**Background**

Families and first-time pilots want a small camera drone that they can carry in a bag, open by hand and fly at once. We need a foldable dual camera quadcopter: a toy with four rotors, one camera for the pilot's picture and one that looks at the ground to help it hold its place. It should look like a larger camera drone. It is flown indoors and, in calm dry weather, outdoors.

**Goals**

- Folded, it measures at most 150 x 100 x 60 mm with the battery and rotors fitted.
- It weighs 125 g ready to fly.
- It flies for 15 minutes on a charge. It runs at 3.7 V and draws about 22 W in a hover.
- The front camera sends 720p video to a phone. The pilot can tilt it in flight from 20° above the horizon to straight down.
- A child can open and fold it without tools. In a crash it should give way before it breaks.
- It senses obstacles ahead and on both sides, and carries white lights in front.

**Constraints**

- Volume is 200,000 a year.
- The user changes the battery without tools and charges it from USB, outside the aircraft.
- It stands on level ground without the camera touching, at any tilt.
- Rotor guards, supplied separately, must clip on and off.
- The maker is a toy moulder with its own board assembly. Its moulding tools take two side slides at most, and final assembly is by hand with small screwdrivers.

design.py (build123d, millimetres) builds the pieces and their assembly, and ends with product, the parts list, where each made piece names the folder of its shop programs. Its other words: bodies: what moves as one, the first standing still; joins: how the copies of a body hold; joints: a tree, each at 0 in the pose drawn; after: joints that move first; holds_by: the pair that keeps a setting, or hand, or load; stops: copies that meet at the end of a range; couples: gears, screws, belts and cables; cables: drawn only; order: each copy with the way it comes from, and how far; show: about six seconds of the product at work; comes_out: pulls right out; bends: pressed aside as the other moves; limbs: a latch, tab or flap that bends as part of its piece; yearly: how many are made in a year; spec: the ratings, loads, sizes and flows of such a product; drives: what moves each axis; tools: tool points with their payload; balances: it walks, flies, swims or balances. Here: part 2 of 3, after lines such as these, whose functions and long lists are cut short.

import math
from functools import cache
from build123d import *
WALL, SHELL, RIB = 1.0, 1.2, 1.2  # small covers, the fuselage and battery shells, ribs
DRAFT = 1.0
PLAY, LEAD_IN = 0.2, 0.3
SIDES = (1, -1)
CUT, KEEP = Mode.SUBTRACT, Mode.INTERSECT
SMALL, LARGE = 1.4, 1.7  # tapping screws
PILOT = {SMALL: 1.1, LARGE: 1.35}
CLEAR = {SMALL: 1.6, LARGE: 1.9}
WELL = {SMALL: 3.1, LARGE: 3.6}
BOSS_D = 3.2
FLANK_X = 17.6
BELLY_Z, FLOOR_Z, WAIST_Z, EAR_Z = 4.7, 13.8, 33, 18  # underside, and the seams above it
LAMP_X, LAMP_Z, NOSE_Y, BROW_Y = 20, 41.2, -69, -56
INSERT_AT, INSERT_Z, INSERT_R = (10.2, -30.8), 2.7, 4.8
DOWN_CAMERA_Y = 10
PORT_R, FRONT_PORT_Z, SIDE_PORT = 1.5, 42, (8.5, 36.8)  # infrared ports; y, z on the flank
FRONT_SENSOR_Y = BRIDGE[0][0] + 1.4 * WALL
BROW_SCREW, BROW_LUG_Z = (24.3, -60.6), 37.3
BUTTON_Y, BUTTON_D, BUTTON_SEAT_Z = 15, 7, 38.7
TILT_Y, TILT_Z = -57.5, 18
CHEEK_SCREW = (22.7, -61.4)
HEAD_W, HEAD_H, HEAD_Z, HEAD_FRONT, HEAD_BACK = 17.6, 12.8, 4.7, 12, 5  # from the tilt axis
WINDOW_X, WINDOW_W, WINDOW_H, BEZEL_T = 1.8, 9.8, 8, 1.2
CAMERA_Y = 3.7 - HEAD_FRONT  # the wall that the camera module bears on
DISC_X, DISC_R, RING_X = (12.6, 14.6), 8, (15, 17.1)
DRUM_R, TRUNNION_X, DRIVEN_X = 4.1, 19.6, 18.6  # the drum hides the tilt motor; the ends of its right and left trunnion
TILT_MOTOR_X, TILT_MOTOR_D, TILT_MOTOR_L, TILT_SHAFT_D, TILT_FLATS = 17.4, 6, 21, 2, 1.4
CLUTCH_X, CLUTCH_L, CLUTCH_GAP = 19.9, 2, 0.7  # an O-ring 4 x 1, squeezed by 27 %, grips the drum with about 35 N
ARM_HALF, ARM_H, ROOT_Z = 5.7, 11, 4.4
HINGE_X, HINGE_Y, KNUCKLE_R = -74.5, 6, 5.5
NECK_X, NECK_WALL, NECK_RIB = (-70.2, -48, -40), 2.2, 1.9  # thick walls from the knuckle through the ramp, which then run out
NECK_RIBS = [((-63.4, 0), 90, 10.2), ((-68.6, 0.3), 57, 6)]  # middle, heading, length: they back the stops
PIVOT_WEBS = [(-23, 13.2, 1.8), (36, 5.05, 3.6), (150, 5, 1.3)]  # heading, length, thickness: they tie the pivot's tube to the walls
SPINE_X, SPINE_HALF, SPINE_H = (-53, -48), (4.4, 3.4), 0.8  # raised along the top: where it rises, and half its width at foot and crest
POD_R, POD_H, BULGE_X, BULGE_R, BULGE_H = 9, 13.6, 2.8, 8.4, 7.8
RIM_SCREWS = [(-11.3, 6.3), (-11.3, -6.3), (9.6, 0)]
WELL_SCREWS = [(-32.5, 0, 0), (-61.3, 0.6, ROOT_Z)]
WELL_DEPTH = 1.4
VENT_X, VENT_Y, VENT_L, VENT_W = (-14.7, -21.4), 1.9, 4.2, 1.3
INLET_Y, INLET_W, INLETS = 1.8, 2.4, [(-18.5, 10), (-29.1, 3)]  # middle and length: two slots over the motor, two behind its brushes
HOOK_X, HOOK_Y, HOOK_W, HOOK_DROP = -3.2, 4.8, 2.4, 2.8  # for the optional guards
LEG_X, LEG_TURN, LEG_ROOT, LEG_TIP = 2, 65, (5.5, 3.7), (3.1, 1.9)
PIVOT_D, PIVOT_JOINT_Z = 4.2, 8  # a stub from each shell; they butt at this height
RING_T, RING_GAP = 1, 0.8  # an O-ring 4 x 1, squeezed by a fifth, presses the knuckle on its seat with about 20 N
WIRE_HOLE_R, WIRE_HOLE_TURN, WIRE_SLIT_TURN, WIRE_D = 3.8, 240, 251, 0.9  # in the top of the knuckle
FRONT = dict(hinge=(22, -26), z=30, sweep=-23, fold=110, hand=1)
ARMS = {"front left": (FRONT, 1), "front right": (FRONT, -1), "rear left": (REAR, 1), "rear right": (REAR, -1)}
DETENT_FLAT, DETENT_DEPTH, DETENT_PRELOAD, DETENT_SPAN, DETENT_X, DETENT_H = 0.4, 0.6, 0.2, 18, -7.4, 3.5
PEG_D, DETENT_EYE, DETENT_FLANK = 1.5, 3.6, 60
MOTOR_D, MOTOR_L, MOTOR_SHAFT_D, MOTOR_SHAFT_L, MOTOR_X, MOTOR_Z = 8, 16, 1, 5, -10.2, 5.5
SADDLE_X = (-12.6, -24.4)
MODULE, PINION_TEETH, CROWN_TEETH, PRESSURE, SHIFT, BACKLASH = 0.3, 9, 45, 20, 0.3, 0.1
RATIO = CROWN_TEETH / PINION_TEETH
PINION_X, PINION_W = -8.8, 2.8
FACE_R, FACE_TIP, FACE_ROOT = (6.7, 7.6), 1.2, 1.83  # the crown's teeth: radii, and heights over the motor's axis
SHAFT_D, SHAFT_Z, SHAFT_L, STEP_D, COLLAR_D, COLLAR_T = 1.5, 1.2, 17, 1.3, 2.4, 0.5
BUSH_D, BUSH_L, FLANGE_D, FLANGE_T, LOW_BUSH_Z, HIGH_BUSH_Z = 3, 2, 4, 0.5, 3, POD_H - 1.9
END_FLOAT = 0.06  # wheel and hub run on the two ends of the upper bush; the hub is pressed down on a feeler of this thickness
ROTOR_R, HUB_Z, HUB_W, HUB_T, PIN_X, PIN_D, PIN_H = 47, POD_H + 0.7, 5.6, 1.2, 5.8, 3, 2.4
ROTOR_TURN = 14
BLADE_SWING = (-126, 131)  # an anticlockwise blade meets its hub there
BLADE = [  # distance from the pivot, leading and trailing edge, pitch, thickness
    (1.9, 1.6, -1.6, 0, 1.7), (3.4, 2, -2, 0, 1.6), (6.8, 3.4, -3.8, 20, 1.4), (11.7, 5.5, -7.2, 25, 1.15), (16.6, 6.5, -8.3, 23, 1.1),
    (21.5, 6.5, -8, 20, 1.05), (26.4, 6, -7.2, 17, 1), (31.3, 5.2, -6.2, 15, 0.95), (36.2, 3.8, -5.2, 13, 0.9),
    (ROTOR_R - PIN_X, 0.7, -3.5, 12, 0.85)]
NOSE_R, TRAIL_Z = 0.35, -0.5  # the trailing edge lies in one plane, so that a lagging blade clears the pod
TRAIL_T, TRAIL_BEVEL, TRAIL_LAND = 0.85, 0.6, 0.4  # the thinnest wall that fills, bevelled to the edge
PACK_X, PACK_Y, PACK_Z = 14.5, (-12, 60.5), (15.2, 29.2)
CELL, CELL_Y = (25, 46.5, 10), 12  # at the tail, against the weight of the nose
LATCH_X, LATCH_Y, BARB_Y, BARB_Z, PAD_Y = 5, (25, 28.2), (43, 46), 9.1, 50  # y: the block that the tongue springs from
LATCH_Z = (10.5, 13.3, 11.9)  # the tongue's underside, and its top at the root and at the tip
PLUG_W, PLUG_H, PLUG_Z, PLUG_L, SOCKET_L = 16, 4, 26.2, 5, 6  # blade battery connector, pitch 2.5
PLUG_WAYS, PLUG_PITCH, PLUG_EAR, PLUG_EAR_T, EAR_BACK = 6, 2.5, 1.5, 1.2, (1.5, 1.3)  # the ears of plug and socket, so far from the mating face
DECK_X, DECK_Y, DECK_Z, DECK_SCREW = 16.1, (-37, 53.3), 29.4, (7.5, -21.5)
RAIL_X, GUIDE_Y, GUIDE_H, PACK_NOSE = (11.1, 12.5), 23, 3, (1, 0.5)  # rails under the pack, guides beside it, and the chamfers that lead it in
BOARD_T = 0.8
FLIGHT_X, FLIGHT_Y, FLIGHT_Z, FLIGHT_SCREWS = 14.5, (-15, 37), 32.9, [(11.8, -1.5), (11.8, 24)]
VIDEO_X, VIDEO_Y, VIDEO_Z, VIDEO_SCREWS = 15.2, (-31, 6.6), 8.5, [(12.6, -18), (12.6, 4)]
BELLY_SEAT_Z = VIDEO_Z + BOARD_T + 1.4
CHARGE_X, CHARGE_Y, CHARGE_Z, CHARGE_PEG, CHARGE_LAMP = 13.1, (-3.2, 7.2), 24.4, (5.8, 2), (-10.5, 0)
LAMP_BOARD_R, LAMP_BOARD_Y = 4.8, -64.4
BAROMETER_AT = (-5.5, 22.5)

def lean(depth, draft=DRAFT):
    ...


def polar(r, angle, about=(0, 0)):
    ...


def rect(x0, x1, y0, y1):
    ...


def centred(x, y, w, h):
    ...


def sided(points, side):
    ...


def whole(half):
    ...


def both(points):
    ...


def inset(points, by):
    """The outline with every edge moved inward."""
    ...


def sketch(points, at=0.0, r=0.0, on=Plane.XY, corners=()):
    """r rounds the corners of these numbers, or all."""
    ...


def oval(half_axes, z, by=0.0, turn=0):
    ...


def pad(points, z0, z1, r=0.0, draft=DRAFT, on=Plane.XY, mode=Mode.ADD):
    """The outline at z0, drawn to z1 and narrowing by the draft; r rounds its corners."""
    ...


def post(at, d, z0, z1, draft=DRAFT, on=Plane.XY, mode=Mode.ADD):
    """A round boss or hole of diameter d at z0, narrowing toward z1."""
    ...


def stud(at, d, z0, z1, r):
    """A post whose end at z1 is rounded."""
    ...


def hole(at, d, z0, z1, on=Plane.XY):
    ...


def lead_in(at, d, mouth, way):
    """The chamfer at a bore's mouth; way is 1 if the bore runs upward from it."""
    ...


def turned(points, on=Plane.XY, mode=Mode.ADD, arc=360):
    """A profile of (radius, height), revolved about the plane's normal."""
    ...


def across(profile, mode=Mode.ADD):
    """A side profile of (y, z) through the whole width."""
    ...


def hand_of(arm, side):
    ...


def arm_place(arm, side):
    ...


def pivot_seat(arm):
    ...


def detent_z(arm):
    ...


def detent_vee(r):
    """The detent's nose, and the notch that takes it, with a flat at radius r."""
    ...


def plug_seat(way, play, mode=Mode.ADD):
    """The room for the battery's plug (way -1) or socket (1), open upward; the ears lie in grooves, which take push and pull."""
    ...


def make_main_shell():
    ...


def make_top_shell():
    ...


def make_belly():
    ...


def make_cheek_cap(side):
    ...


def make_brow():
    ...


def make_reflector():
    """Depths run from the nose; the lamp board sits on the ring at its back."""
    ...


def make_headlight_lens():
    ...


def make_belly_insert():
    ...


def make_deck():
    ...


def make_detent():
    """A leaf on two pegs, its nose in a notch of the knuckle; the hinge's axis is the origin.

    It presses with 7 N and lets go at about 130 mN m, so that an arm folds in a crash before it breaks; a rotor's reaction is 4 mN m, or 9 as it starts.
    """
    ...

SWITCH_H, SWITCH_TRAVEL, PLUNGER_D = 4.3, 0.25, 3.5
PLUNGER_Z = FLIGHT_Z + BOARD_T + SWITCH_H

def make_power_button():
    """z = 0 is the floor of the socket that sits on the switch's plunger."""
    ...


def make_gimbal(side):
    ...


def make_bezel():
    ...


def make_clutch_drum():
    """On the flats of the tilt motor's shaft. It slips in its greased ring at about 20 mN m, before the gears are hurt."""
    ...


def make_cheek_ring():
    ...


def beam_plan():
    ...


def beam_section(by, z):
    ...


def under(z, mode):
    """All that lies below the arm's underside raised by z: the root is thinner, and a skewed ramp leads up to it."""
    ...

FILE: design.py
@cache
def arm_skin(t):
    low, edge = -t, 0.6 * (1 - t)
    with BuildPart() as skin:
        levels = [(low, t + lean(1) * low), (ARM_H - t - edge, t + lean(ARM_H - t - edge))] + [(ARM_H - t, t + edge + lean(ARM_H))] * (edge > 0)
        loft([beam_section(by, z) for z, by in levels], ruled=True)
        spine = [sketch(rect(x + t / 4, -4, 0.4 * t - half, half - 0.4 * t), ARM_H - t + z) for x, half, z in zip(SPINE_X, SPINE_HALF, (0, SPINE_H))]
        loft(spine, ruled=True)
        turned([(0, low), *((KNUCKLE_R + lean(ROOT_Z + WALL) - by, z) for z, by in levels), (0, ARM_H - t)], Plane((HINGE_X, HINGE_Y, 0)))
        with BuildPart() as drum:
            post((0, 0), 2 * (POD_R - t), low, POD_H - t, 0.7)
            fillet(drum.edges().sort_by(Axis.Z)[-1], 1.6 - t)
        if not t:
            post((BULGE_X, 0), 2 * BULGE_R, 0, BULGE_H)
    return skin.part


@cache
def make_arm(name):
    arm, side = ARMS[name]
    hinge, roof = (HINGE_X, HINGE_Y), ARM_H - WALL + 0.2
    crest = roof + SPINE_H
    radial = lambda turn: Plane((*hinge, 0), (*polar(1, turn), 0))
    start, taper, end = NECK_X
    with BuildPart() as neck:
        pad(inset(beam_plan(), WALL / 4), crest, 0, draft=0)
        pad(inset(beam_plan(), NECK_WALL - lean(ROOT_Z)), 0, crest, mode=CUT)
        pad([(x, way * (ARM_HALF - wall)) for x, wall, way in ((taper, NECK_WALL + 0.2, -1), (end, WALL / 2, -1), (end, WALL / 2, 1), (taper, NECK_WALL + 0.2, 1))], 0, crest, mode=CUT)
        pad(rect(start, end - 0.5, -20, 20), crest, 0, mode=KEEP)
        add(arm_skin(WALL / 2), mode=KEEP)
        for at, turn, length in NECK_RIBS:  # the leads pass under them
            pad(centred(0, 0, length, NECK_RIB), roof, ROOT_Z + WELL_DEPTH + WALL, on=Plane((*at, 0), (*polar(1, turn), 0)))
    with BuildPart() as ribs:
        for x in SADDLE_X:
            pad(centred(x, 0, RIB + 0.1, 2 * ARM_HALF - 1.6), crest, MOTOR_Z + 0.1, draft=0.5)
        hole((0, MOTOR_Z), MOTOR_D + 0.04, MOTOR_X - MOTOR_L, MOTOR_X, Plane.YZ)
        for x in (MOTOR_X + 0.5, MOTOR_X - MOTOR_L - 0.5 - PLAY):  # stops at the motor's two ends
            pad(centred(x, 0, 1, 5), crest, MOTOR_Z + 2.6, draft=0)
        for x, y, z in WELL_SCREWS:
            post((x, y), BOSS_D + 0.2, crest, z + WELL_DEPTH + WALL)
        add(arm_skin(WALL / 2), mode=KEEP)
    notches = [180 + abs(arm["sweep"]) - turn for turn in (0, arm["fold"])]  # for the detent, open and folded
    with BuildPart() as shell:
        add(arm_skin(0))
        for turn in (-30, 30):  # ribs and notch for the optional guards
            stud(polar(POD_R - 0.7, turn), 3.2, BULGE_H - 0.5, POD_H - 1.8, 0.7)
        pad(rect(POD_R + 1.2, 14, -2.8, 2.8), BULGE_H + 1, BULGE_H - 2.4, draft=2, mode=CUT)
        for at in RIM_SCREWS[:2]:
            post(at, 3.6, 0, 4.8)
            stud(at, 2.6, 4.8, ARM_H - 0.6, 0.7)
        add(arm_skin(WALL), mode=CUT)
        add(neck.part)
        post(hinge, PIVOT_D + 2.4, roof, 0)
        for turn, reach, thick in (*PIVOT_WEBS, *((turn, KNUCKLE_R - 0.4, 1.6) for turn in notches)):
            pad(centred(reach / 2, 0, reach, thick), roof, ROOT_Z, draft=0.55, on=radial(turn))
        post((0, 0), BUSH_D + 2.4, POD_H - WALL + 0.2, HIGH_BUSH_Z)
        add(ribs.part)
        for x, y, z in WELL_SCREWS:
            hole((x, y), PILOT[SMALL], z, z + WELL_DEPTH + 4.5)
            hole((x, y), WELL[SMALL] + 1.9 + 2 * PLAY, z, z + WELL_DEPTH + WALL)  # room for the cover's well
        under(WALL, CUT)
        for at in RIM_SCREWS:
            post(at, PILOT[SMALL] + 0.05, WALL, 4.5, mode=CUT)
        hole((0, 0), BUSH_D - 0.04, POD_H - 4, POD_H)
        lead_in((0, 0), BUSH_D - 0.04, HIGH_BUSH_Z, 1)
        bore, waist = (PIVOT_D + PLAY) / 2, (PIVOT_D + PLAY) / 2 - lean(ARM_H - PIVOT_JOINT_Z, 0.8)
        turned([(0, ROOT_Z + WALL), (bore, ROOT_Z + WALL), (waist, PIVOT_JOINT_Z), (bore, ARM_H), (0, ARM_H)], radial(0), CUT)
        pad(centred(WIRE_HOLE_R, 0, 1.2, 2.4), ARM_H - 1.2, ARM_H, 0, 0, radial(WIRE_HOLE_TURN), CUT)
        slit = rect(WIRE_HOLE_R - 0.4, KNUCKLE_R + 2, -WIRE_D / 2 - 0.15, WIRE_D / 2 + 0.15)
        pad(slit, ROOT_Z, ARM_H, 0, 0.6, radial(WIRE_SLIT_TURN), CUT)  # open down to the cover, so that the leads are laid in with their plug on
        for s in SIDES:  # the rotor's wash enters here and leaves by the vents
            for x, length in INLETS:
                pad(centred(x, s * INLET_Y, length, INLET_W), ARM_H - WALL, ARM_H + SPINE_H, 0.8, 0, mode=CUT)
        for turn in notches:
            pad(detent_vee(KNUCKLE_R - DETENT_DEPTH), 0, ARM_H, draft=0, on=radial(turn), mode=CUT)
        if hand_of(arm, side) < 0:
            mirror(about=Plane.XZ, mode=Mode.REPLACE)
    return shell.part


@cache
def make_arm_cover(name):
    arm, side = ARMS[name]
    hinge = (HINGE_X, HINGE_Y)
    with BuildPart() as above:
        pad(rect(-100, 30, -30, 30), -1, 20, draft=0)
        under(WALL, CUT)
    with BuildPart() as cover:
        extrude(beam_section(0.15, 0), 8, dir=(0, 0, 1))
        for at, r in ((hinge, KNUCKLE_R - DETENT_DEPTH - DETENT_PRELOAD - 0.1), ((0, 0), POD_R - 0.15), ((BULGE_X, 0), BULGE_R - 0.15), (RIM_SCREWS[0], 1.8), (RIM_SCREWS[1], 1.8)):
            post(at, 2 * r, 0, 8, 0)
        under(0, CUT)
        add(above.part, mode=CUT)
        for x in SADDLE_X:
            pad(centred(x, 0, RIB, 7.2), WALL, 2.4, draft=0)
        hole((0, MOTOR_Z), MOTOR_D + 0.04, MOTOR_X - MOTOR_L, MOTOR_X, Plane.YZ)
        spigot = POD_R - WALL - 0.1  # centres the lower bush under the upper one and stiffens the leg's root
        turned([(0, WALL), (spigot, WALL), (spigot, 2 * WALL - LEAD_IN), (spigot - LEAD_IN, 2 * WALL), (0, 2 * WALL)])
        post((0, 0), BUSH_D + 2.4, WALL, LOW_BUSH_Z)
        hole((0, 0), BUSH_D - 0.04, WALL, LOW_BUSH_Z)
        lead_in((0, 0), BUSH_D - 0.04, LOW_BUSH_Z, -1)
        for s in SIDES:
            pad(centred(NECK_X[-1] + 4, s * (ARM_HALF - WALL - 0.8), 7, RIB), WALL, WALL + 1.2, draft=0)  # locating lips
            for x in VENT_X:
                pad(centred(x - 0.6 * (x > -20), s * VENT_Y, VENT_L, VENT_W), -1, WALL + 0.01, 0.55, 0, mode=CUT)
            y = s * HOOK_Y
            near, far = (s * (HOOK_Y + way * (HOOK_W / 2 + 0.1)) for way in (-1, 1))
            pad(rect(HOOK_X - 2.4, HOOK_X, near, far), 0, WALL, draft=0, mode=CUT)
            pad(rect(-POD_R, HOOK_X, near, s * POD_R), WALL, 2 * WALL, draft=0, mode=CUT)
            hook = [(0, 0), (RIB, 0), (RIB, 0.5 - HOOK_DROP), (RIB - 0.5, -HOOK_DROP), (-1.3, -HOOK_DROP), (-1.3, RIB - HOOK_DROP), (0, RIB - HOOK_DROP)]
            pad([(HOOK_X + u, z) for u, z in hook], -y - HOOK_W / 2, -y + HOOK_W / 2, draft=0, on=Plane.XZ)
        for x, y, z in WELL_SCREWS:
            post((x, y), WELL[SMALL] + 1.9, z + WALL, z + WELL_DEPTH + WALL)
            hole((x, y), WELL[SMALL], z - 1, z + WELL_DEPTH)
            hole((x, y), CLEAR[SMALL], z, z + 4)
        for at in RIM_SCREWS:
            hole(at, CLEAR[SMALL], 0, WALL)
        hole(hinge, PIVOT_D + 3 * PLAY, 0, ARM_H)
        if arm is FRONT:  # the leg's spigot
            for by, mode in ((WALL + 0.1, Mode.ADD), (WALL + 0.1 + RIB, CUT)):
                extrude(Pos(LEG_X, 0) * oval(LEG_ROOT, 0, by, LEG_TURN), -2, mode=mode)
        else:
            post((0, 0), 4, 0, -1.8, 3)
            hole((0, 0), 1.5, -0.6, WALL)
        if hand_of(arm, side) < 0:
            mirror(about=Plane.XZ, mode=Mode.REPLACE)
    return cover.part


def leg_section(z, t=0.0):
    return oval([a + (b - a) * -z / FRONT["z"] for a, b in zip(LEG_ROOT, LEG_TIP)], z, t)


@cache
def make_leg():
    length = FRONT["z"]
    with BuildPart() as leg:
        loft([leg_section(0), leg_section(-length)])
        fillet(leg.edges().sort_by(Axis.Z)[0], 0.5)
        loft([oval(LEG_ROOT, 0, WALL), oval(LEG_ROOT, -2.2, WALL + 0.05), leg_section(-6, WALL), leg_section(1.6 - length, WALL)], ruled=True, mode=CUT)
        extrude(leg_section(-length, WALL), 0.5, mode=CUT)
    return leg.part


# ---- Rotor drives
PITCH_R = MODULE * PINION_TEETH / 2
BASE_R = PITCH_R * math.cos(math.radians(PRESSURE))


def tooth_half_angle(r):
    """Half the angle that a pinion's tooth takes at radius r, in radians."""
    involute = lambda a: math.tan(a) - a
    at_pitch = MODULE * (math.pi / 2 + 2 * SHIFT * math.tan(math.radians(PRESSURE))) / (2 * PITCH_R)
    return at_pitch + involute(math.radians(PRESSURE)) - involute(math.acos(min(BASE_R / r, 1)))


@cache
def make_pinion():
    root, tip = PITCH_R - MODULE * (1.25 - SHIFT), PITCH_R + MODULE * (1 + SHIFT) - 0.04
    flank = [polar(r, math.degrees(tooth_half_angle(r))) for r in (BASE_R, BASE_R + 0.4 * (tip - BASE_R), tip)]
    heel = polar(root - 0.2, math.degrees(tooth_half_angle(BASE_R)))
    with BuildSketch() as tooth:
        with BuildLine():
            ThreePointArc(*flank)
            Polyline((heel[0], 0), heel, flank[0])
            Line(flank[-1], (flank[-1][0], 0))
            mirror(about=Plane.XZ)
        make_face()
    with BuildPart() as pinion:
        with BuildSketch():
            Circle(root)
            with PolarLocations(0, PINION_TEETH):
                add(tooth.sketch)
            Circle(MOTOR_SHAFT_D / 2 - 0.015, mode=CUT)  # pressed over the shaft's knurl
        extrude(amount=PINION_W)
    return pinion.part


def crown_tooth(r):
    """Its section at radius r: the rack that the pinion rolls on there."""
    rolling = r / RATIO
    slope = math.tan(math.acos(BASE_R / rolling))
    half = math.pi * r / CROWN_TEETH - rolling * tooth_half_angle(rolling) - BACKLASH / 2
    return sketch(whole([(half + slope * (z - rolling), z) for z in (FACE_TIP, FACE_ROOT)]), r, on=Plane.YZ)


COLLAR_Z, STEP_Z = LOW_BUSH_Z + FLANGE_T + PLAY, HIGH_BUSH_Z + BUSH_L - 0.1  # on the shaft
WHEEL_HUB_Z = (COLLAR_Z + COLLAR_T, HIGH_BUSH_Z - FLANGE_T - END_FLOAT / 2)  # thrust holds it against the upper bush, which sets the mesh
WHEEL_HUB_D = (4.4, 3.8)  # the lower end has room for the gate beside the collar
HUB_FOOT = HIGH_BUSH_Z + BUSH_L + END_FLOAT / 2 - HUB_Z  # a push on the rotor ends on that bush too, with 0.06 of backlash left


@cache
def make_crown_wheel():
    """z = 0 is the motor's axis."""
    with BuildPart() as tooth:
        loft([crown_tooth(r) for r in FACE_R], ruled=True)
    with BuildPart() as wheel:
        post((0, 0), 2 * FACE_R[1] + 0.1, FACE_ROOT, FACE_ROOT + WALL, 0)
        with PolarLocations(0, CROWN_TEETH):
            add(tooth.part)
        for diameter, end in zip(WHEEL_HUB_D, WHEEL_HUB_Z):
            post((0, 0), diameter, FACE_ROOT + WALL / 2, end - MOTOR_Z)
        for k in range(5):
            hole(polar(4.2, 72 * k), 2.6, 0, 5)
        hole((0, 0), SHAFT_D - 0.05, -5, 10)
        lead_in((0, 0), SHAFT_D - 0.05, WHEEL_HUB_Z[0] - MOTOR_Z, 1)
    return wheel.part


def shaft_profile():
    """The wheel is pressed down on the collar. The hub's end is thinner, so that its knurl, 1.4 across, passes wheel and bush freely."""
    r, end, tip, collar, step = SHAFT_D / 2, STEP_D / 2, 0.15, COLLAR_Z - SHAFT_Z, STEP_Z - SHAFT_Z
    return [(0, 0), (r - tip, 0), (r, tip), (r, collar), (COLLAR_D / 2, collar), (COLLAR_D / 2, collar + COLLAR_T), (r, collar + COLLAR_T),
            (r, step - 0.2), (end, step), (end, SHAFT_L - tip), (end - tip, SHAFT_L), (0, SHAFT_L)]


@cache
def make_rotor_shaft():
    with BuildPart() as shaft:  # its knurls under the wheel and the hub are drawn plain
        turned(shaft_profile())
    return shaft.part


@cache
def make_hub():
    with BuildPart() as hub:
        with BuildSketch():
            SlotCenterToCenter(2 * PIN_X, HUB_W)
        extrude(amount=HUB_T, taper=DRAFT)
        post((0, 0), 3.8, HUB_T, HUB_T + PIN_H + WALL, 0.7)
        post((0, 0), BUSH_D + 0.4, 0, HUB_FOOT, 0)
        hole((0, 0), STEP_D - 0.02, HUB_FOOT, HUB_T + PIN_H + WALL)
        lead_in((0, 0), STEP_D - 0.02, HUB_FOOT, 1)
        for side in SIDES:
            post((side * PIN_X, 0), PIN_D, HUB_T, HUB_T + PIN_H, 0.7)
            hole((side * PIN_X, 0), PILOT[SMALL], 0, HUB_T + PIN_H)
    return hub.part


@cache
def make_hub_cap():
    with BuildPart() as cap:
        with BuildSketch():
            SlotCenterToCenter(2 * PIN_X, HUB_W + 0.4)
            Circle(2, mode=CUT)
            with Locations((PIN_X, 0), (-PIN_X, 0)):
                Circle(CLEAR[SMALL] / 2, mode=CUT)
        extrude(amount=WALL)
    return cap.part


EYE_H = PIN_H - PLAY


def camber_line(x, lead, trail, pitch, thick, count=5):
    """Points of the blade's mean line at one station, from the leading to the trailing edge."""
    points = []
    for f in (k / (count - 1) for k in range(count)):
        y = lead + (trail - lead) * f
        points.append((y, TRAIL_Z + (y - trail) * math.tan(math.radians(pitch)) + (lead - trail) * 0.24 * f * (1 - f) if pitch else EYE_H / 2))
    return points


@cache
def make_blade(spin):
    """For a rotor that turns anticlockwise (1) or clockwise (-1), seen from above."""
    def section(row):
        (nose, *line, tail), thick = camber_line(*row), row[-1]
        shoulder = Vector(tail) + (Vector(line[-1]) - Vector(tail)).normalized() * TRAIL_BEVEL
        line = [(nose[0] - NOSE_R, nose[1]), *line, (shoulder.X, shoulder.Y), tail]
        halves = (NOSE_R, thick / 2, thick / 2, (thick + TRAIL_T) / 4, TRAIL_T / 2, TRAIL_LAND / 2)
        top, bottom = ([(y, z + way * half) for (y, z), half in zip(line, halves)] for way in SIDES)
        with BuildSketch(Plane.YZ.offset(row[0])) as drawn:
            with BuildLine():
                for face in (top, bottom):
                    Spline(*face[:-1])
                ThreePointArc(top[0], nose, bottom[0])
                Polyline(*top[-2:], *bottom[:-3:-1])
            make_face()
        return drawn.sketch.face()

    with BuildPart() as blade:
        loft([section(row) for row in BLADE])
        post((0, 0), HUB_W, 0, EYE_H, 0)
        hole((0, 0), PIN_D + PLAY, 0, EYE_H)
        if spin < 0:
            mirror(about=Plane.XZ, mode=Mode.REPLACE)
    return blade.part


def battery_openings(mode):
    top = PACK_Z[1] - WALL
    plug_seat(1, PLAY / 4, mode)
    pad(centred(PACK_X, CHARGE_PEG[1], 4, 8.2), CHARGE_Z + BOARD_T - 0.2, top, draft=0, mode=mode)  # micro-USB socket, free only when the pack is out


def latch_width(mode):
    pad(rect(-LATCH_X, LATCH_X, LATCH_Y[0], PACK_Y[1] + 30), PACK_Z[0], LATCH_Z[0] - 2, mode=mode)


@cache
def make_battery_case():
    (front, back), (low, high) = PACK_Y, (PACK_Z[0], PACK_Z[1] - WALL)
    plan = rect(-PACK_X, PACK_X, front, back)
    with BuildPart() as latch:
        (block, root), (under_, over, tip) = LATCH_Y, LATCH_Z
        ribs = [(PAD_Y + 0.5 + 0.55 * k, 9.5 - 0.4 * (k % 2)) for k in range(16)]
        gap = [(back - 1.5, tip), (root + 0.4, over), (root, over + 0.4), (root, low - 0.45), (back - 1.5, low)]
        across([(block, under_ + 0.8), (block + 1.5, under_), (PAD_Y, under_), *ribs, (back - 1.5, under_), *gap, (block, low)])  # the floor stops it from being bent too far
        latch_width(KEEP)
        pad([(BARB_Y[0] - 0.8, under_), (BARB_Y[1] - 0.8, BARB_Z), (BARB_Y[1], BARB_Z), (BARB_Y[1], under_)], -3, 3, draft=0, on=Plane.YZ)
    with BuildPart() as case:
        pad(plan, high, low, 2)
        pad(inset(plan, SHELL), high, low + SHELL, 0.8, mode=CUT)
        add(latch.part)
        across([(front, low), (front + PACK_NOSE[0] + 0.3, low), (front, low + PACK_NOSE[1] + 0.2)], CUT)
        for side in SIDES:
            pad(sided(rect(PLUG_W / 2, PLUG_W / 2 + PLUG_EAR + 0.2, front + SHELL / 2, front + SOCKET_L - 1), side), low + SHELL, high, draft=0.6)  # takes an ear of the socket
            at = (side * CHARGE_PEG[0], CHARGE_PEG[1])
            post(at, 3, low + SHELL, CHARGE_Z)
            post(at, PEG_D, CHARGE_Z, CHARGE_Z + BOARD_T + 0.6, 0)
        battery_openings(CUT)
    return case.part


@cache
def make_battery_lid():
    plan = rect(-PACK_X, PACK_X, *PACK_Y)
    with BuildPart() as lid:
        pad(plan, PACK_Z[1] - WALL, PACK_Z[1], 2)
        across([(PACK_Y[0], PACK_Z[1]), (PACK_Y[0] + PACK_NOSE[0], PACK_Z[1]), (PACK_Y[0], PACK_Z[1] - PACK_NOSE[1])], CUT)
        hole(CHARGE_LAMP, 1.5, PACK_Z[1] - WALL, PACK_Z[1])
        for side in SIDES:  # lips that locate it for welding
            for y in (PACK_Y[0] + 4, PACK_Y[1] - 4):
                pad(sided(rect(PACK_X - SHELL - RIB - 0.1, PACK_X - SHELL - 0.1, y - 2, y + 2), side), PACK_Z[1] - WALL, PACK_Z[1] - WALL - 1.2, draft=0)
    return lid.part


# ---- Boards, bare
def bare_board(x, span, holes, d):
    with BuildPart() as board:
        with BuildSketch():
            with Locations((0, sum(span) / 2)):
                RectangleRounded(2 * x, span[1] - span[0], 1)
            with Locations(*[(side * u, v) for u, v in holes for side in SIDES]):
                Circle(d / 2, mode=CUT)
        extrude(amount=BOARD_T)
    return board.part


def make_flight_board():
    return bare_board(FLIGHT_X, FLIGHT_Y, FLIGHT_SCREWS, CLEAR[SMALL])


def make_video_board():
    return bare_board(VIDEO_X, VIDEO_Y, VIDEO_SCREWS, CLEAR[SMALL])


def make_charge_board():
    return bare_board(CHARGE_X, CHARGE_Y, [CHARGE_PEG], PEG_D + 0.1)


def make_lamp_board():
    with BuildPart() as board:
        Cylinder(LAMP_BOARD_R, BOARD_T, align=(Align.CENTER, Align.CENTER, Align.MIN))
    return board.part


@cache
def make_barometer_foam():
    with BuildPart() as foam:  # keeps draughts and light off the barometer
        with BuildSketch():
            RectangleRounded(5, 5, 0.5)
        extrude(amount=3)
    return foam.part


# ---- Bought parts
UP = (Align.CENTER, Align.CENTER, Align.MIN)


@cache
def make_screw(d, length):
    head, high = 0.95 * d, 0.83 * d
    with BuildPart() as screw:
        turned([(0, -length), (0.1 * d, -length), (d / 2, 0.8 * d - length), (d / 2, 0), (head, 0), (head, 0.55 * high), (0.7 * head, high), (0, high)])
        for size in ((1.1 * d, 0.25 * d), (0.25 * d, 1.1 * d)):
            pad(centred(0, 0, *size), high, 0.4 * high, draft=0, mode=CUT)
    return screw.part


@cache
def make_pivot_ring():
    middle = (PIVOT_D + RING_T) / 2 - 0.02  # stretched over its stub
    with BuildPart() as ring:  # its round section is drawn with flats
        turned([(middle + u * RING_T, v * RING_T) for u, v in whole([(0.25, -0.5), (0.5, 0), (0.25, 0.5)])])
    return ring.part


@cache
def make_motor_can():
    with BuildPart() as can:
        post((0, 0), MOTOR_D, 0, -MOTOR_L, 0)
        fillet(can.edges().sort_by(Axis.Z)[-1], 0.4)
        post((0, 0), 3, 0, 0.5, 0)
        hole((0, 0), MOTOR_SHAFT_D + 0.06, 0.5, 1.5 - MOTOR_L)
    return can.part


@cache
def make_motor_shaft():
    with BuildPart() as shaft:
        post((0, 0), MOTOR_SHAFT_D, MOTOR_SHAFT_L, 2 - MOTOR_L, 0)  # its knurled end is drawn plain
    return shaft.part


@cache
def make_bush():
    with BuildPart() as bush:
        post((0, 0), FLANGE_D, 0, FLANGE_T, 0)
        post((0, 0), BUSH_D, 0, -BUSH_L, 0)
        chamfer(bush.edges().sort_by(Axis.Z)[0], 0.2)
        hole((0, 0), SHAFT_D + 0.04, -BUSH_L, FLANGE_T)
    return bush.part


def make_tilt_motor():
    with BuildPart() as case:
        post((0, 0), TILT_MOTOR_D - 0.04, 0, -TILT_MOTOR_L, 0)
        hole((0, 0), TILT_SHAFT_D + 0.06, 0, -3)
    return case.part


def make_tilt_shaft():
    with BuildPart() as shaft:
        post((0, 0), TILT_SHAFT_D, -2.9, 4, 0)
        for side in SIDES:
            pad(centred(0, side * (TILT_FLATS / 2 + 0.5), 3, 1), 1.5, 4, draft=0, mode=CUT)
    return shaft.part


def make_camera(size, depth, lens_d, lens_l):
    """The lens points to +z from the body's face."""
    with BuildPart() as camera:
        pad(centred(0, 0, size, size), 0, -depth, 0.5, 0)
        turned([(0, 0), (lens_d / 2, 0), (lens_d / 2, lens_l * 0.7), (lens_d * 0.38, lens_l * 0.7), (lens_d * 0.25, lens_l * 0.92), (0, lens_l)])
    return camera.part


@cache
def make_infrared_sensor():
    with BuildPart() as sensor:
        pad(centred(0, 0, 5, 3.8), 0, -2.6, 0.4, 0)
        post((0, 0), 2 * PORT_R - 0.08, 0, 0.8, 0)
    return sensor.part


def make_cell():
    with BuildPart() as cell:
        Box(*CELL, align=(Align.CENTER, Align.MIN, Align.MIN))
        fillet(cell.edges().filter_by(Axis.Y), 2)
    return cell.part


def make_battery_connector(blades):
    """Three ways for each pole. The mating face is y = 0; the blades are pointed, and the slots have funnels."""
    way, back = (-1, EAR_BACK[0]) if blades else (1, EAR_BACK[1])
    contact = [(0.3, 0), (0.3, 3.2), (0.05, 4)] if blades else [(0.8, 0), (0.33, 0.8), (0.33, 4.5)]
    with BuildPart() as connector:
        pad(centred(0, 0, PLUG_W, PLUG_H), 0, PLUG_L if blades else -SOCKET_L, 0.3, 0, Plane.XZ)
        pad(centred(0, way * (back + PLUG_EAR_T / 2), PLUG_W + 2 * PLUG_EAR, PLUG_EAR_T), -PLUG_H / 2, PLUG_H / 2, draft=0)
        for k in range(PLUG_WAYS):
            x, half = PLUG_PITCH * (k - (PLUG_WAYS - 1) / 2), 1 if blades else 1.6
            pad([(x + u, v) for u, v in whole(contact)], -half, half, draft=0, mode=Mode.ADD if blades else CUT)
    return connector.part


@cache
def make_connector(ways, pitch, depth, height, upright=False):
    """A keyed JST header with its plug in it; the leads leave toward -y, or upward."""
    width = (ways + 2) * pitch
    with BuildPart() as connector:  # header and plug are one solid
        if upright:
            Box(width, depth, height - 2, align=UP)
            Box(width - 1, depth - 0.6, height, align=UP)
        else:
            pad(rect(-width / 2, width / 2, 2 - depth / 2, depth / 2), 0, height, draft=0)
            pad(rect(0.4 - width / 2, width / 2 - 0.4, -depth / 2, 0), 0.3, height - 0.3, draft=0)
    return connector.part


@cache
def make_flat_connector(width, depth, height):
    """A low socket for a plug or a flex, which leaves toward -y."""
    with BuildPart() as connector:  # with its plug or its slider as one solid
        pad(rect(-width / 2, width / 2, 1 - depth / 2, depth / 2), 0, height, draft=0)
        pad(rect(0.8 - width / 2, width / 2 - 0.8, -depth / 2, 0), 0.2, height, draft=0)
    return connector.part


def make_switch_body():
    with BuildPart() as body:
        Box(6, 6, 3.5, align=UP)
        with GridLocations(7.5, 4.5, 2, 2):
            Box(1.5, 0.7, 0.3, align=UP)
        hole((0, 0), 3.7, 2.2, 3.5)
    return body.part


def make_switch_plunger():
    with BuildPart() as plunger:
        post((0, 0), PLUNGER_D, 2.7, SWITCH_H, 0)
    return plunger.part


def make_barometer():
    with BuildPart() as chip:
        Box(2.5, 2, 1, align=UP)
    return chip.part


# ---- Places
FLIP = Rot(180, 0, 0)

FORWARD, BACKWARD = Rot(90, 0, 0), Rot(-90, 0, 0)  # z toward the nose, toward the tail
TILT = Pos(0, TILT_Y, TILT_Z)
ARM_AT = {name: arm_place(*ARMS[name]) for name in ARMS}
HAND = {name: hand_of(*ARMS[name]) for name in ARMS}
SPIN = {name: -HAND[name] for name in ARMS}  # diagonal rotors turn alike
MOTOR = Location((MOTOR_X, 0, MOTOR_Z), (0, 90, 0))
HUB_AT = {name: Location((ARM_AT[name] * Pos(0, 0, HUB_Z)).position, (0, 0, ROTOR_TURN)) for name in ARMS}
BLADE_AT = {name: [HUB_AT[name] * Rot(0, 0, turn) * Pos(PIN_X, 0, HUB_T + PLAY / 2) for turn in (0, 180)] for name in ARMS}
FLIGHT_TOP, VIDEO_TOP = FLIGHT_Z + BOARD_T, VIDEO_Z + BOARD_T
BROW_PLUG, SIGNAL_PLUG, SENSOR_PLUG = ((ways, 1, 2.9, 6.3, True) for ways in (7, 6, 3))
FLAT_PLUG, TILT_PLUG = (6, 1, 6.2, 2.95), (2, 1, 6.2, 2.95)
MOTOR_PLUG, FRONT_SOCKET, DOWN_SOCKET = (8, 7.7, 2), (17.5, 4.5, 2), (10.5, 4.5, 2)  # width, depth, height
MOTOR_PLUGS = {"front left": (9.3, -10.9, 0), "front right": (-9.3, -10.9, 0), "rear left": (9.3, 32.9, 180), "rear right": (-9.3, 32.9, 180)}  # x, y, turn
BROW_PLUG_AT, VIDEO_PLUG_AT, SENSOR_PLUGS = (-4.9, -3.2, 0), (5.5, -3.2, 0), [(10.8, 16, 90), (-10.8, 16, 270)]
LINK_PLUG_AT, TILT_PLUG_AT, FRONT_SOCKET_AT, DOWN_SOCKET_AT = (10.2, -28.8, 0), (-11, -28.8, 0), (-0.4, -21.1, 0), (0, 3.8, 180)
BATTERY_PADS, ANTENNA_PAD, LAMP_PAD_X, WIFI_AT = [(2.3, -12.4), (-2.3, -12.4)], (0, 35.3), 2.7, (0, -8.3)
CHARGE_PADS = [*both([(CHARGE_PEG[0], 5.5)]), (-9.4, 5.5)]  # plus, minus, thermistor
REVERSED = {name: SPIN[name] > 0 for name in ARMS}  # these have the anticlockwise motor, whose magnet and brushes are set the other way


def on_board(spot, z):
    return Location((*spot[:2], z), (0, 0, spot[2]))


def arm_screws(name):
    spots = [(x, y, 0) for x, y in RIM_SCREWS] + [(x, y, z + WELL_DEPTH) for x, y, z in WELL_SCREWS]
    return [ARM_AT[name] * Pos(x, y * HAND[name], z) * FLIP for x, y, z in spots]


def flank_sensor(side):
    x = FLANK_X - SHELL - lean(SIDE_PORT[1] + 2 - WAIST_Z)
    return Location(Plane((side * x, *SIDE_PORT), (0, 1, 0), (side, 0, 0)))


if __name__ == "__main__":
    small, long, pivot = make_screw(SMALL, 4), make_screw(SMALL, 5), make_screw(LARGE, 10)
    assembly = Compound(children=[
        Location() * make_main_shell(),  # Main shell-1
        Location() * make_top_shell(),  # Top shell-1
        Location() * make_belly(),  # Belly-1
        Location() * make_cheek_cap(1),  # Left cheek cap-1
        Location() * make_cheek_cap(-1),  # Right cheek cap-1
        Location() * make_brow(),  # Brow-1
        Location() * make_deck(),  # Deck-1
        *[Pos(side * LAMP_X, NOSE_Y, LAMP_Z) * BACKWARD * make_reflector() for side in SIDES],  # Reflector
        *[Pos(side * LAMP_X, NOSE_Y, LAMP_Z) * BACKWARD * make_headlight_lens() for side in SIDES],  # Headlight lens
        *[Pos(side * LAMP_X, LAMP_BOARD_Y + BOARD_T, LAMP_Z) * FORWARD * make_lamp_board() for side in SIDES],  # Lamp board
        *[Pos(x, y, INSERT_Z) * make_belly_insert() for x, y in both([INSERT_AT])],  # Belly insert
        *[at * make_infrared_sensor() for at in (Pos(0, FRONT_SENSOR_Y, FRONT_PORT_Z) * FORWARD, flank_sensor(1), flank_sensor(-1))],  # Infrared sensor
        Pos(0, BUTTON_Y, PLUNGER_Z) * make_power_button(),  # Power button-1
        TILT * make_gimbal(1),  # Gimbal front-1
        TILT * make_gimbal(-1),  # Gimbal back-1
        TILT * Pos(0, BEZEL_T - HEAD_FRONT, HEAD_Z) * FORWARD * make_bezel(),  # Bezel-1
        *[TILT * Location((side * RING_X[0], 0, 0), (0, side * 90, 0)) * make_cheek_ring() for side in SIDES],  # Cheek ring
        TILT * Pos(WINDOW_X, CAMERA_Y, HEAD_Z) * FORWARD * make_camera(7, 3, 5.3, 2.3),  # Front camera-1
        Pos(0, DOWN_CAMERA_Y, BELLY_Z + WALL) * FLIP * make_camera(6, 2.6, 2.7, 0.9),  # Down camera-1
        TILT * Location(Plane((TILT_MOTOR_X, 0, 0), (0, 1, 0), (1, 0, 0))) * make_tilt_motor(),  # Tilt motor-1
        TILT * Location(Plane((TILT_MOTOR_X, 0, 0), (0, 1, 0), (1, 0, 0))) * make_tilt_shaft(),  # Tilt motor shaft-1
        TILT * Location(Plane((CLUTCH_X - CLUTCH_L / 2, 0, 0), (0, 1, 0), (1, 0, 0))) * make_clutch_drum(),  # Clutch drum-1
        TILT * Location(Plane((CLUTCH_X, 0, 0), (0, 1, 0), (1, 0, 0))) * make_pivot_ring(),  # Clutch ring-1
        ARM_AT["front left"] * make_arm("front left"),  # Front left arm-1
        ARM_AT["front right"] * make_arm("front right"),  # Front right arm-1
        ARM_AT["rear left"] * make_arm("rear left"),  # Rear left arm-1
        ARM_AT["rear right"] * make_arm("rear right"),  # Rear right arm-1
        ARM_AT["front left"] * make_arm_cover("front left"),  # Front left cover-1
        ARM_AT["front right"] * make_arm_cover("front right"),  # Front right cover-1
        ARM_AT["rear left"] * make_arm_cover("rear left"),  # Rear left cover-1
        ARM_AT["rear right"] * make_arm_cover("rear right"),  # Rear right cover-1
        *[ARM_AT[name] * Location((LEG_X, 0, 0), (0, 0, LEG_TURN * HAND[name])) * make_leg() for name in ("front left", "front right")],  # Leg
        *[Location((side * arm["hinge"][0], arm["hinge"][1], detent_z(arm)), (0, 0, 90 - 90 * side)) * make_detent() for arm, side in ARMS.values()],  # Detent spring
        *[Pos(side * arm["hinge"][0], arm["hinge"][1], arm["z"] + ARM_H + RING_GAP / 2) * make_pivot_ring() for arm, side in ARMS.values()],  # Pivot ring
        *[ARM_AT[name] * MOTOR * make_motor_can() for name in ARMS if not REVERSED[name]],  # Motor
        *[ARM_AT[name] * MOTOR * make_motor_shaft() for name in ARMS if not REVERSED[name]],  # Motor shaft
        *[ARM_AT[name] * MOTOR * make_motor_can() for name in ARMS if REVERSED[name]],  # Reverse motor
        *[ARM_AT[name] * MOTOR * make_motor_shaft() for name in ARMS if REVERSED[name]],  # Reverse motor shaft
        *[at * MOTOR * Location((0, 0, PINION_X - MOTOR_X), (0, 0, 180)) * make_pinion() for at in ARM_AT.values()],  # Pinion
        *[at * Pos(0, 0, MOTOR_Z) * make_crown_wheel() for at in ARM_AT.values()],  # Crown wheel
        *[at * Pos(0, 0, SHAFT_Z) * make_rotor_shaft() for at in ARM_AT.values()],  # Rotor shaft
        *[at * seat * make_bush() for at in ARM_AT.values() for seat in (Pos(0, 0, LOW_BUSH_Z), Pos(0, 0, HIGH_BUSH_Z) * FLIP)],  # Bush
        *[at * make_hub() for at in HUB_AT.values()],  # Hub
        *[at * Pos(0, 0, HUB_T + PIN_H) * make_hub_cap() for at in HUB_AT.values()],  # Hub cap
        *[at * make_blade(-1) for name in ARMS if SPIN[name] < 0 for at in BLADE_AT[name]],  # Clockwise blade
        *[at * make_blade(1) for name in ARMS if SPIN[name] > 0 for at in BLADE_AT[name]],  # Anticlockwise blade
        Location() * make_battery_case(),  # Battery case-1
        Location() * make_battery_lid(),  # Battery lid-1
        Pos(0, CELL_Y, PACK_Z[0] + SHELL) * make_cell(),  # Cell-1
        Pos(0, 0, CHARGE_Z) * make_charge_board(),  # Charge board-1
        Pos(0, PACK_Y[0], PLUG_Z) * make_battery_connector(False),  # Battery socket-1
        Pos(0, PACK_Y[0], PLUG_Z) * make_battery_connector(True),  # Battery plug-1
        Pos(0, 0, FLIGHT_Z) * make_flight_board(),  # Flight board-1
        Pos(0, 0, VIDEO_Z) * make_video_board(),  # Video board-1
        Pos(0, BUTTON_Y, FLIGHT_TOP) * make_switch_body(),  # Power switch-1
        Pos(0, BUTTON_Y, FLIGHT_TOP) * make_switch_plunger(),  # Switch plunger-1
        Pos(*BAROMETER_AT, FLIGHT_TOP) * make_barometer(),  # Barometer-1
        Pos(*BAROMETER_AT, FLIGHT_TOP + 1) * make_barometer_foam(),  # Barometer foam-1
        *[on_board(spot, FLIGHT_TOP) * make_flat_connector(*MOTOR_PLUG) for spot in MOTOR_PLUGS.values()],  # Motor connector
        on_board(BROW_PLUG_AT, FLIGHT_TOP) * make_connector(*BROW_PLUG),  # Brow connector-1
        on_board(VIDEO_PLUG_AT, FLIGHT_TOP) * make_connector(*SIGNAL_PLUG),  # Signal connector-1
        *[on_board(spot, FLIGHT_TOP) * make_connector(*SENSOR_PLUG) for spot in SENSOR_PLUGS],  # Sensor connector
        on_board(LINK_PLUG_AT, VIDEO_TOP) * make_connector(*FLAT_PLUG),  # Video connector-1
        on_board(FRONT_SOCKET_AT, VIDEO_TOP) * make_flat_connector(*FRONT_SOCKET),  # Front camera socket-1
        on_board(DOWN_SOCKET_AT, VIDEO_TOP) * make_flat_connector(*DOWN_SOCKET),  # Down camera socket-1
        on_board(TILT_PLUG_AT, VIDEO_TOP) * make_connector(*TILT_PLUG),  # Tilt connector-1
        *[at * small for name in ARMS for at in arm_screws(name)],  # Arm screw
        *[at * Pos(side * PIN_X, 0, HUB_T + PIN_H + WALL) * small for at in HUB_AT.values() for side in SIDES],  # Hub screw
        *[Pos(side * arm["hinge"][0], arm["hinge"][1], pivot_seat(arm)) * FLIP * pivot for arm, side in ARMS.values()],  # Pivot screw
        *[Pos(x, y, BROW_LUG_Z - WALL) * FLIP * small for x, y in both([BROW_SCREW])],  # Brow screw
        *[Pos(x, y, TILT_Z + 1.2) * small for x, y in both([CHEEK_SCREW])],  # Cheek screw
        *[Pos(x, y, BELLY_SEAT_Z) * long for x, y in both(VIDEO_SCREWS)],  # Belly screw
        *[Pos(x, y, DECK_Z + WALL) * small for x, y in both([DECK_SCREW])],  # Deck screw
        *[Pos(x, y, FLIGHT_TOP) * small for x, y in both(FLIGHT_SCREWS)],  # Board screw
    ])


# ---- Wiring
# Rails: VBAT 3.7 V, 10 A at full throttle and 19 A as all four rotors start, from the cell (21 A) through its protection and the blade
# connector (21 A) on AWG 20 to the flight board. Behind the power switch Q5: 3.0 V, 0.1 A for the controller and the sensors, and 5 V, 0.5 A
# from the step-up U7, which holds it down to 2.8 V of VBAT, for lamps and video board. There: 3.3 V from a step-down, 2.8 V and 1.5 V for the cameras.
# Power button: SW1 turns Q5 on and the controller then holds it; a long press lets go, and the pack gives a few uA.
# Rotor motors: low-side MOSFETs Q1 to Q4 (60 A) with flywheel diodes, two leads of AWG 26 each through the knuckles to J2 to J5 (6.5 A).
# Red or white is plus. A shunt under each MOSFET lets the controller hold its motor to 4.7 A, which is the drive's peak, stop all four if one
# takes 4 A for half a second, and ease off before the sum of current squared and time brings a can to 80 C.
# Tilt motor: H-bridge U5, through the link and the video board, then two leads through the right trunnion. It is homed on a stop, where the clutch slips.
# Lamps and front infrared sensor: J6, a way for each of the seven cores. Flank sensors: J7 and J8, with loops that let the top shell lie beside the fuselage.
# Front camera: JPEG frames on an 8-bit port, by a 24-way flex, 5 wide and slit where it twists. Down camera: its own serial port, by a 10-way flex.
# There is no stop circuit: the controller cuts the gates, and pull-downs hold them off in reset. Both antennas end free, taped inside the shells.
# The sensors' three cores and the link's signal cores are each drawn as one cable
def lead(d, colour, start, *points, end):
    """A cable through (body, point); it leaves along start and arrives along end."""
    spots = [Vector(p) for _, p in points]
    ways = [Vector(start), *((b - a).normalized() + (c - b).normalized() for a, b, c in zip(spots, spots[1:], spots[2:])), Vector(end)]
    plain = lambda v: [round(c, 3) for c in v]
    return {"d": d, "finish": f"{colour} plastic", "through": [[body, plain(p), plain(way.normalized())] for (body, _), p, way in zip(points, spots, ways)]}


def fixed(*points):
    return [("fuselage", p) for p in points]


def motor_lead(name, pole):
    (arm, side), hand, at = ARMS[name], HAND[name], ARM_AT[name]
    knuckle = lambda turn, z: (*polar(WIRE_HOLE_R, turn, (HINGE_X, HINGE_Y)), z)
    run = [(MOTOR_X - MOTOR_L, -2, MOTOR_Z + pole), (-32.5, -3.2, MOTOR_Z + 0.5 * pole), (-48, -2.6 + 0.3 * pole, 6.3 + 0.4 * pole), (-61.3, -2.7 + 0.25 * pole, 6.3 + 0.4 * pole),
           (-63.6, -2.4 + 0.45 * pole, 6.1), (-67.5, -1.1 + 0.5 * pole, 6.1), knuckle(290, 6.5 + 0.45 * pole), knuckle(262 + 4 * pole, 7.3 + 0.4 * pole),
           *(knuckle(WIRE_HOLE_TURN + 7 * pole, z) for z in (10, ARM_H + 0.4))]
    inside = [(f"{name} arm", (at * Pos(x, hand * y, z)).position) for x, y, z in run]
    x, y, _ = MOTOR_PLUGS[name]
    way, z = math.copysign(1, -y), FLIGHT_TOP + MOTOR_PLUG[2] / 2
    over_deck = [(18.2, 45.5, 25), (16.5, 46.2, 30.4), (14.3, 48.6, 34), (10.8, 47.5, 35.7), (9.3, 42.5, 35.5)]  # a rear arm draws on this slack as it folds
    loop = [(15.5, -30.5, 45.4), (9.5, -30.5, 42.5), (8.8, -25, 36.2)] if arm is FRONT else over_deck
    loop = [(side * u, v + 0.5 * pole, h) for u, v, h in loop]
    colour = (("red", "blue"), ("white", "black"))[REVERSED[name]][pole < 0]
    outward = (at * Pos(1, 0, 0)).position - at.position
    return lead(WIRE_D, colour, -outward, *inside, *fixed(*loop, (x + pole * way, y - way * MOTOR_PLUG[1] / 2, z)), end=(0, way, 0))


def cables():
    up, down, aft, ahead = (0, 0, 1), (0, 0, -1), (0, 1, 0), (0, -1, 0)
    plug_top, flat_z = FLIGHT_TOP + SIGNAL_PLUG[3], VIDEO_TOP + FLAT_PLUG[3] / 2
    mouth = lambda spot, x=0.0: (spot[0] + x, spot[1] - FLAT_PLUG[2] / 2, flat_z)
    slot = lambda spot, size: (spot[0], spot[1] + (size[1] / 2 if spot[2] else -size[1] / 2), VIDEO_TOP + size[2] / 2)
    tilting = lambda *points: [("gimbal", (x, TILT_Y + y, TILT_Z + z)) for x, y, z in points]
    packed = lambda *points: [("battery", p) for p in points]
    to_brow_plug = lambda k: fixed((BROW_PLUG_AT[0] + k, -22, 45), (BROW_PLUG_AT[0] + k, -8, 44.5), (BROW_PLUG_AT[0] + k, BROW_PLUG_AT[1], plug_top))
    found = [motor_lead(name, pole) for name in ARMS for pole in SIDES]
    for side in SIDES:
        colour = "red" if side > 0 else "black"
        for pole in SIDES:
            found.append(lead(0.6, "red" if pole > 0 else "black", aft, *fixed((side * LAMP_X, LAMP_BOARD_Y + BOARD_T, LAMP_Z + pole * LAMP_PAD_X), (side * 16.3, BROW_Y - 0.5, 39.8 + 0.4 * pole),
                              (side * 15.7, BROW_Y + 1.5, 39.8 + 0.4 * pole), (side * 9 - 2, -42, 43 + 0.4 * pole)), *to_brow_plug(side * (2.5 + 0.5 * pole)), end=down))
        x, y, _ = SENSOR_PLUGS[side < 0]
        loop = [(11.2, 6, 38), (10.6, -3, 41), (9.6, -14, 39.6), (9.4, -21, 39.8), (9.4, -24, 42.6), (9.4, -21, 45.4), (9.8, -3, 44.8), (10.8, 12.8, 43.2)]
        found.append(lead(0.8, "yellow", (-side, 0, 0), *fixed((flank_sensor(side) * Pos(0, 0, -2.6)).position, *((side * u, v, h) for u, v, h in loop), (x, y, plug_top)), end=down))
        pole_x = side * PLUG_WAYS * PLUG_PITCH / 4
        found.append(lead(1.8, colour, ahead, *fixed((pole_x, PACK_Y[0] - PLUG_L, PLUG_Z), (side * 2.8, -23.6, 32.8), (side * 2.3, -18, 39.4), (*BATTERY_PADS[side < 0], FLIGHT_TOP)), end=down))
        found.append(lead(1.8, colour, ahead, *packed((side * 3.2, CELL_Y, 18.6), (side * 3.2, PACK_Y[0] + 9.6, 18.6), (pole_x, PACK_Y[0] + 4, PLUG_Z - PLUG_H / 2)), end=up))
        found.append(lead(0.5, colour, (-1, 0, 0), *tilting((TILT_MOTOR_X - TILT_MOTOR_L, 0.4 * side, -0.8), (-TRUNNION_X - 1, 0.4 * side, -0.8)),
                          *fixed((-23.2, -54.3, 16.3 + 0.3 * side), (-21.5, -47, 12.8 + 0.3 * side), (-16.5, -40.5, 9.6 + 0.3 * side), (-12.2, -36, 9.8 + 0.3 * side), mouth(TILT_PLUG_AT, 0.5 * side)), end=aft))
    for (x, y), colour in zip(CHARGE_PADS, ("red", "black", "yellow")):
        found.append(lead(0.6, colour, ahead, *packed((x, CELL_Y, 19.5), (x, y, CHARGE_Z)), end=up))
    found.append(lead(0.8, "yellow", aft, *fixed((0, FRONT_SENSOR_Y + 2.6, 40.6), (0, BROW_Y + 2, 40.5), (-2.5, -42, 42)), *to_brow_plug(0), end=down))
    for k, colour in ((-2.5, "red"), (-1.5, "black"), (1, "white")):  # supply, ground, and four cores for data and tilt
        link = [(*VIDEO_PLUG_AT[:2], plug_top), (VIDEO_PLUG_AT[0], -8, 43.5), (3.4, -22, 42.5), (2.5, -29.5, 30), (8, -34.6, 19), (LINK_PLUG_AT[0], -35.3, FLOOR_Z), mouth(LINK_PLUG_AT)]
        found.append(lead(0.6, colour, up, *fixed(*((x + k, y, z) for x, y, z in link)), end=aft))
    found.append(lead(0.3, "#b0702a", aft, *tilting((WINDOW_X - 2.5, CAMERA_Y + 3, HEAD_Z), (-3.2, -1.4, 3.8), (-8, 0, 1), (-TRUNNION_X - 1, 0, 1)),
                      *fixed((-23.5, -53.8, 18.2), (-22, -47, 14.8), (-17.5, -41, 11.5), (-10, -37, 12), (-2.5, -33.5, 11.2), slot(FRONT_SOCKET_AT, FRONT_SOCKET)), end=aft))
    back = BELLY_Z + WALL + 2.6
    fold = [(0, DOWN_CAMERA_Y + y, back + z) for y, z in ((-2.5, 0), (2, 0.3), (4.4, 2.6), (2.2, 4.9), (-1, 3.2))]  # 18 long: it is plugged in before the belly goes on
    found.append(lead(0.3, "#b0702a", aft, *fixed(*fold, slot(DOWN_SOCKET_AT, DOWN_SOCKET)), end=ahead))
    found.append(lead(0.6, "grey", up, *fixed((*ANTENNA_PAD, FLIGHT_TOP), (0, 38, 40.5), (0, 43, 39.4), (0, 48, 37.8), (0, 52, 35.4), (0, 52.8, 31)), end=down))  # radio antenna, a quarter wave at 2.44 GHz
    found.append(lead(0.6, "grey", ahead, *fixed((WIFI_AT[0] + 4.6, WIFI_AT[1] + 5.4, VIDEO_TOP + 2.8), (7.5, -21, 12.9), (12.4, -31, 13), (12.6, -35.3, 16), (12.6, -36.5, 27)), end=up))  # Wi-Fi antenna
    return found


# ---- The product
GREY, BLACK = "#b9babc plastic", "#1c1c1e plastic"
MOTOR_NAME, REVERSE_NAME = (f"coreless motor 8 x 16, {way}, knurled shaft 1, 3.7 V, 78000 rpm, 2.1 A" for way in ("clockwise (red and blue leads)", "anticlockwise (white and black leads)"))
TILT_NAME = "planetary gear motor 6 x 21, 700:1, 3.7 V, 45 rpm"
SWITCH_NAME = "tactile switch 6 x 6 x 4.3, surface mount, 3.5 N"


def made(names, material, finish, **more):
    return {name: {"folder": name.lower().replace(" ", "_"), "material": material, "finish": finish, **more} for name in names}


def bought(name, material, finish, grams):
    return {"bought": name, "material": material, "finish": finish, "grams": grams}


def copies(piece, count, first=1):
    return [f"{piece}-{k}" for k in range(first, first + count)]


def point(place, *at):
    return [round(c, 4) for c in (place * Pos(*at)).position]


def parked(name):
    """The rotor turned across its arm, with both blades laid back along it."""
    hand = HAND[name]
    across_arm = (ARM_AT[name].orientation.Z + 90 * hand - ROTOR_TURN + 180) % 360 - 180
    return {f"{name} rotor": round(across_arm), f"{name} blade 1": 100 * hand, f"{name} blade 2": -90 * hand}


def folded(name):
    return {f"{name} fold": ARMS[name][0]["fold"]}


def put(names, way=None, travel=20):
    return {"put": [names] if isinstance(names, str) else names, **({"from": way, "travel": travel} if way else {})}


def group(name, *steps):
    return {"group": name, "steps": list(steps)}


ABOVE, BELOW, AHEAD, BEHIND = [0, 0, 1], [0, 0, -1], [0, -1, 0], [0, 1, 0]
bodies = {"fuselage": ["Main shell-1"]}
joints, stops, couples, drives, joins, bends, arm_steps, rotor_steps = ([] for _ in range(8))
for n, (name, (arm, side)) in enumerate(ARMS.items(), 1):
    at, shell, cover = ARM_AT[name], f"{name.capitalize()} arm-1", f"{name.capitalize()} cover-1"
    pinion, wheel, shaft, hub, cap, detent = (f"{piece}-{n}" for piece in ("Pinion", "Crown wheel", "Rotor shaft", "Hub", "Hub cap", "Detent spring"))
    motor, spindle = (f"{'Reverse motor' if REVERSED[name] else 'Motor'}{part}-{1 if arm is FRONT else 2}" for part in ("", " shaft"))
    bushes, screws, hub_screws = copies("Bush", 2, 2 * n - 1), copies("Arm screw", 5, 5 * n - 4), copies("Hub screw", 2, 2 * n - 1)
    blades = copies("Clockwise blade" if SPIN[name] < 0 else "Anticlockwise blade", 2, 1 if arm is FRONT else 3)
    leg = [f"Leg-{n}"] if arm is FRONT else []
    outward = [round(c, 6) for c in (at * Pos(1, 0, 0)).position - at.position]
    bodies |= {f"{name} arm": [shell, cover, motor, *bushes, *screws, *leg], f"{name} motor": [spindle, pinion], f"{name} rotor": [wheel, shaft, hub, cap, *hub_screws]}
    bodies |= {f"{name} blade {k}": [blade] for k, blade in enumerate(blades, 1)}
    behind = name.replace("front", "rear")
    joints += [
        {"name": f"{name} fold", "type": "hinge", "on": "fuselage", "moves": f"{name} arm", "at": point(at, HINGE_X, HAND[name] * HINGE_Y, ROOT_Z + 3), "axis": [0, 0, HAND[name]], "range": [0, arm["fold"]],
         "holds_by": [detent, shell], "after": parked(name) | (parked(behind) | folded(behind) if arm is FRONT else {})},
        {"name": f"{name} rotor", "type": "hinge", "on": f"{name} arm", "moves": f"{name} rotor", "at": point(at, 0, 0, MOTOR_Z + 2), "axis": ABOVE},
        {"name": f"{name} motor", "type": "hinge", "on": f"{name} arm", "moves": f"{name} motor", "at": point(at, MOTOR_X, 0, MOTOR_Z), "axis": outward},
        *({"name": f"{name} blade {k}", "type": "hinge", "on": f"{name} rotor", "moves": f"{name} blade {k}", "at": point(place, 0, 0, EYE_H / 2), "axis": ABOVE,
           "range": sorted(SPIN[name] * end for end in BLADE_SWING), "holds_by": "load"}
          for k, place in enumerate(BLADE_AT[name], 1))]
    stops += [{"joint": f"{name} fold", "at": end, "between": [shell, "Main shell-1"]} for end in (0, arm["fold"])]
    couples.append({"follows": f"{name} motor", "drive": f"{name} rotor", "ratio": RATIO, "between": [pinion, wheel]})
    # The motor has 0.4 ohm and gives 0.85 mN m at 2.1 A, geared 9:45. A front rotor hovers at 9,700 rpm and 1.8 A.
    # At full throttle it lifts 54 g at 11,200 rpm on a full cell, and 45 g at 10,100 rpm on one at 3.7 V
    drives.append({"joint": f"{name} rotor", "by": [motor, spindle], "rated": 0.0038, "peak": 0.009, "speed": 67000})
    bends.append([detent, shell])
    joins += [[pinion, spindle, "press"], [wheel, shaft, "press"], [hub, shaft, "press"], [bushes[0], cover, "press"], [bushes[1], shell, "press"], *([copy, cover, "glue"] for copy in leg),
              [motor, shell, "glue"]]  # the saddles hold it; a dab of silicone keeps it from turning, and peels when it is changed
    arm_steps += [
        group(f"{name} drive", put([motor, spindle]), put(pinion, outward, 5)),
        group(f"{name} wheel", put(shaft), put(wheel, ABOVE, 16)),
        group(f"{name} cover", put(cover), put(bushes[0], ABOVE, 5), *(put(copy, BELOW, 5) for copy in leg)),
        group(f"{name} arm", put(shell), put(bushes[1], BELOW, 15), put(f"@{name} wheel", BELOW, 20), put(hub, ABOVE, 8),  # the open arm lets an anvil back the shaft
              put(f"@{name} drive", BELOW, 12), put(f"@{name} cover", BELOW, 10), put(screws, BELOW, 8))]
    rotor_steps += [put(blades, ABOVE, 8), put(cap, ABOVE, 5), put(hub_screws, ABOVE, 6)]

bodies["gimbal"] = ["Gimbal front-1", "Gimbal back-1", "Bezel-1", "Cheek ring-1", "Cheek ring-2", "Front camera-1", "Tilt motor-1"]
bodies["battery"] = ["Battery case-1", "Battery lid-1", "Cell-1", "Charge board-1", "Battery socket-1"]
bodies["button"] = ["Power button-1", "Switch plunger-1"]
LATCH_LIFT = 6
flight_parts = [*copies("Motor connector", 4), "Brow connector-1", "Signal connector-1", *copies("Sensor connector", 2), "Barometer-1"]
video_parts = ["Video connector-1", "Tilt connector-1", "Front camera socket-1", "Down camera socket-1"]
all_parked = {joint: value for name in ARMS for joint, value in parked(name).items()}
spun = lambda turns: {f"{name} rotor": all_parked[f"{name} rotor"] + 360 * turns * SPIN[name] for name in ARMS}

product = {
    "name": "Folding dual-camera quadcopter",
    "yearly": 200000,
    "pieces": {
        **made(["Main shell", "Top shell", "Belly", "Left cheek cap", "Right cheek cap", "Brow", "Deck", "Power button", "Leg", "Battery case", "Battery lid"], "ABS", GREY),
        **made([f"{name.capitalize()} {part}" for name in ARMS for part in ("arm", "cover")], "ABS", GREY),
        **made(["Gimbal front", "Gimbal back", "Hub", "Hub cap"], "ABS", BLACK),
        **made(["Reflector"], "ABS", "#a2a3a5 plastic"),
        **made(["Bezel"], "ABS", "white plastic"),
        **made(["Cheek ring"], "ABS", "silver paint"),
        **made(["Headlight lens", "Belly insert"], "PC", "clear"),
        **made(["Clockwise blade", "Anticlockwise blade"], "PP", BLACK),
        **made(["Crown wheel", "Clutch drum"], "acetal (POM)", "white plastic"),
        **made(["Pinion"], "PA6", "white plastic"),
        **made(["Detent spring"], "acetal (POM)", "white plastic", flexible=True),
        **made(["Rotor shaft"], "stainless steel 304", "steel"),
        **made(["Barometer foam"], "foam", "black foam"),
        **made(["Flight board", "Video board", "Charge board"], "FR4", "green"),
        **made(["Lamp board"], "FR4", "white"),
        "Motor": bought(MOTOR_NAME, "steel, nickel plated", "nickel", 3.8),
        "Motor shaft": bought(MOTOR_NAME, "stainless steel", "steel", 0.11),
        "Reverse motor": bought(REVERSE_NAME, "steel, nickel plated", "nickel", 3.8),
        "Reverse motor shaft": bought(REVERSE_NAME, "stainless steel", "steel", 0.11),
        "Tilt motor": bought(TILT_NAME, "steel, nickel plated", "nickel", 1.3),
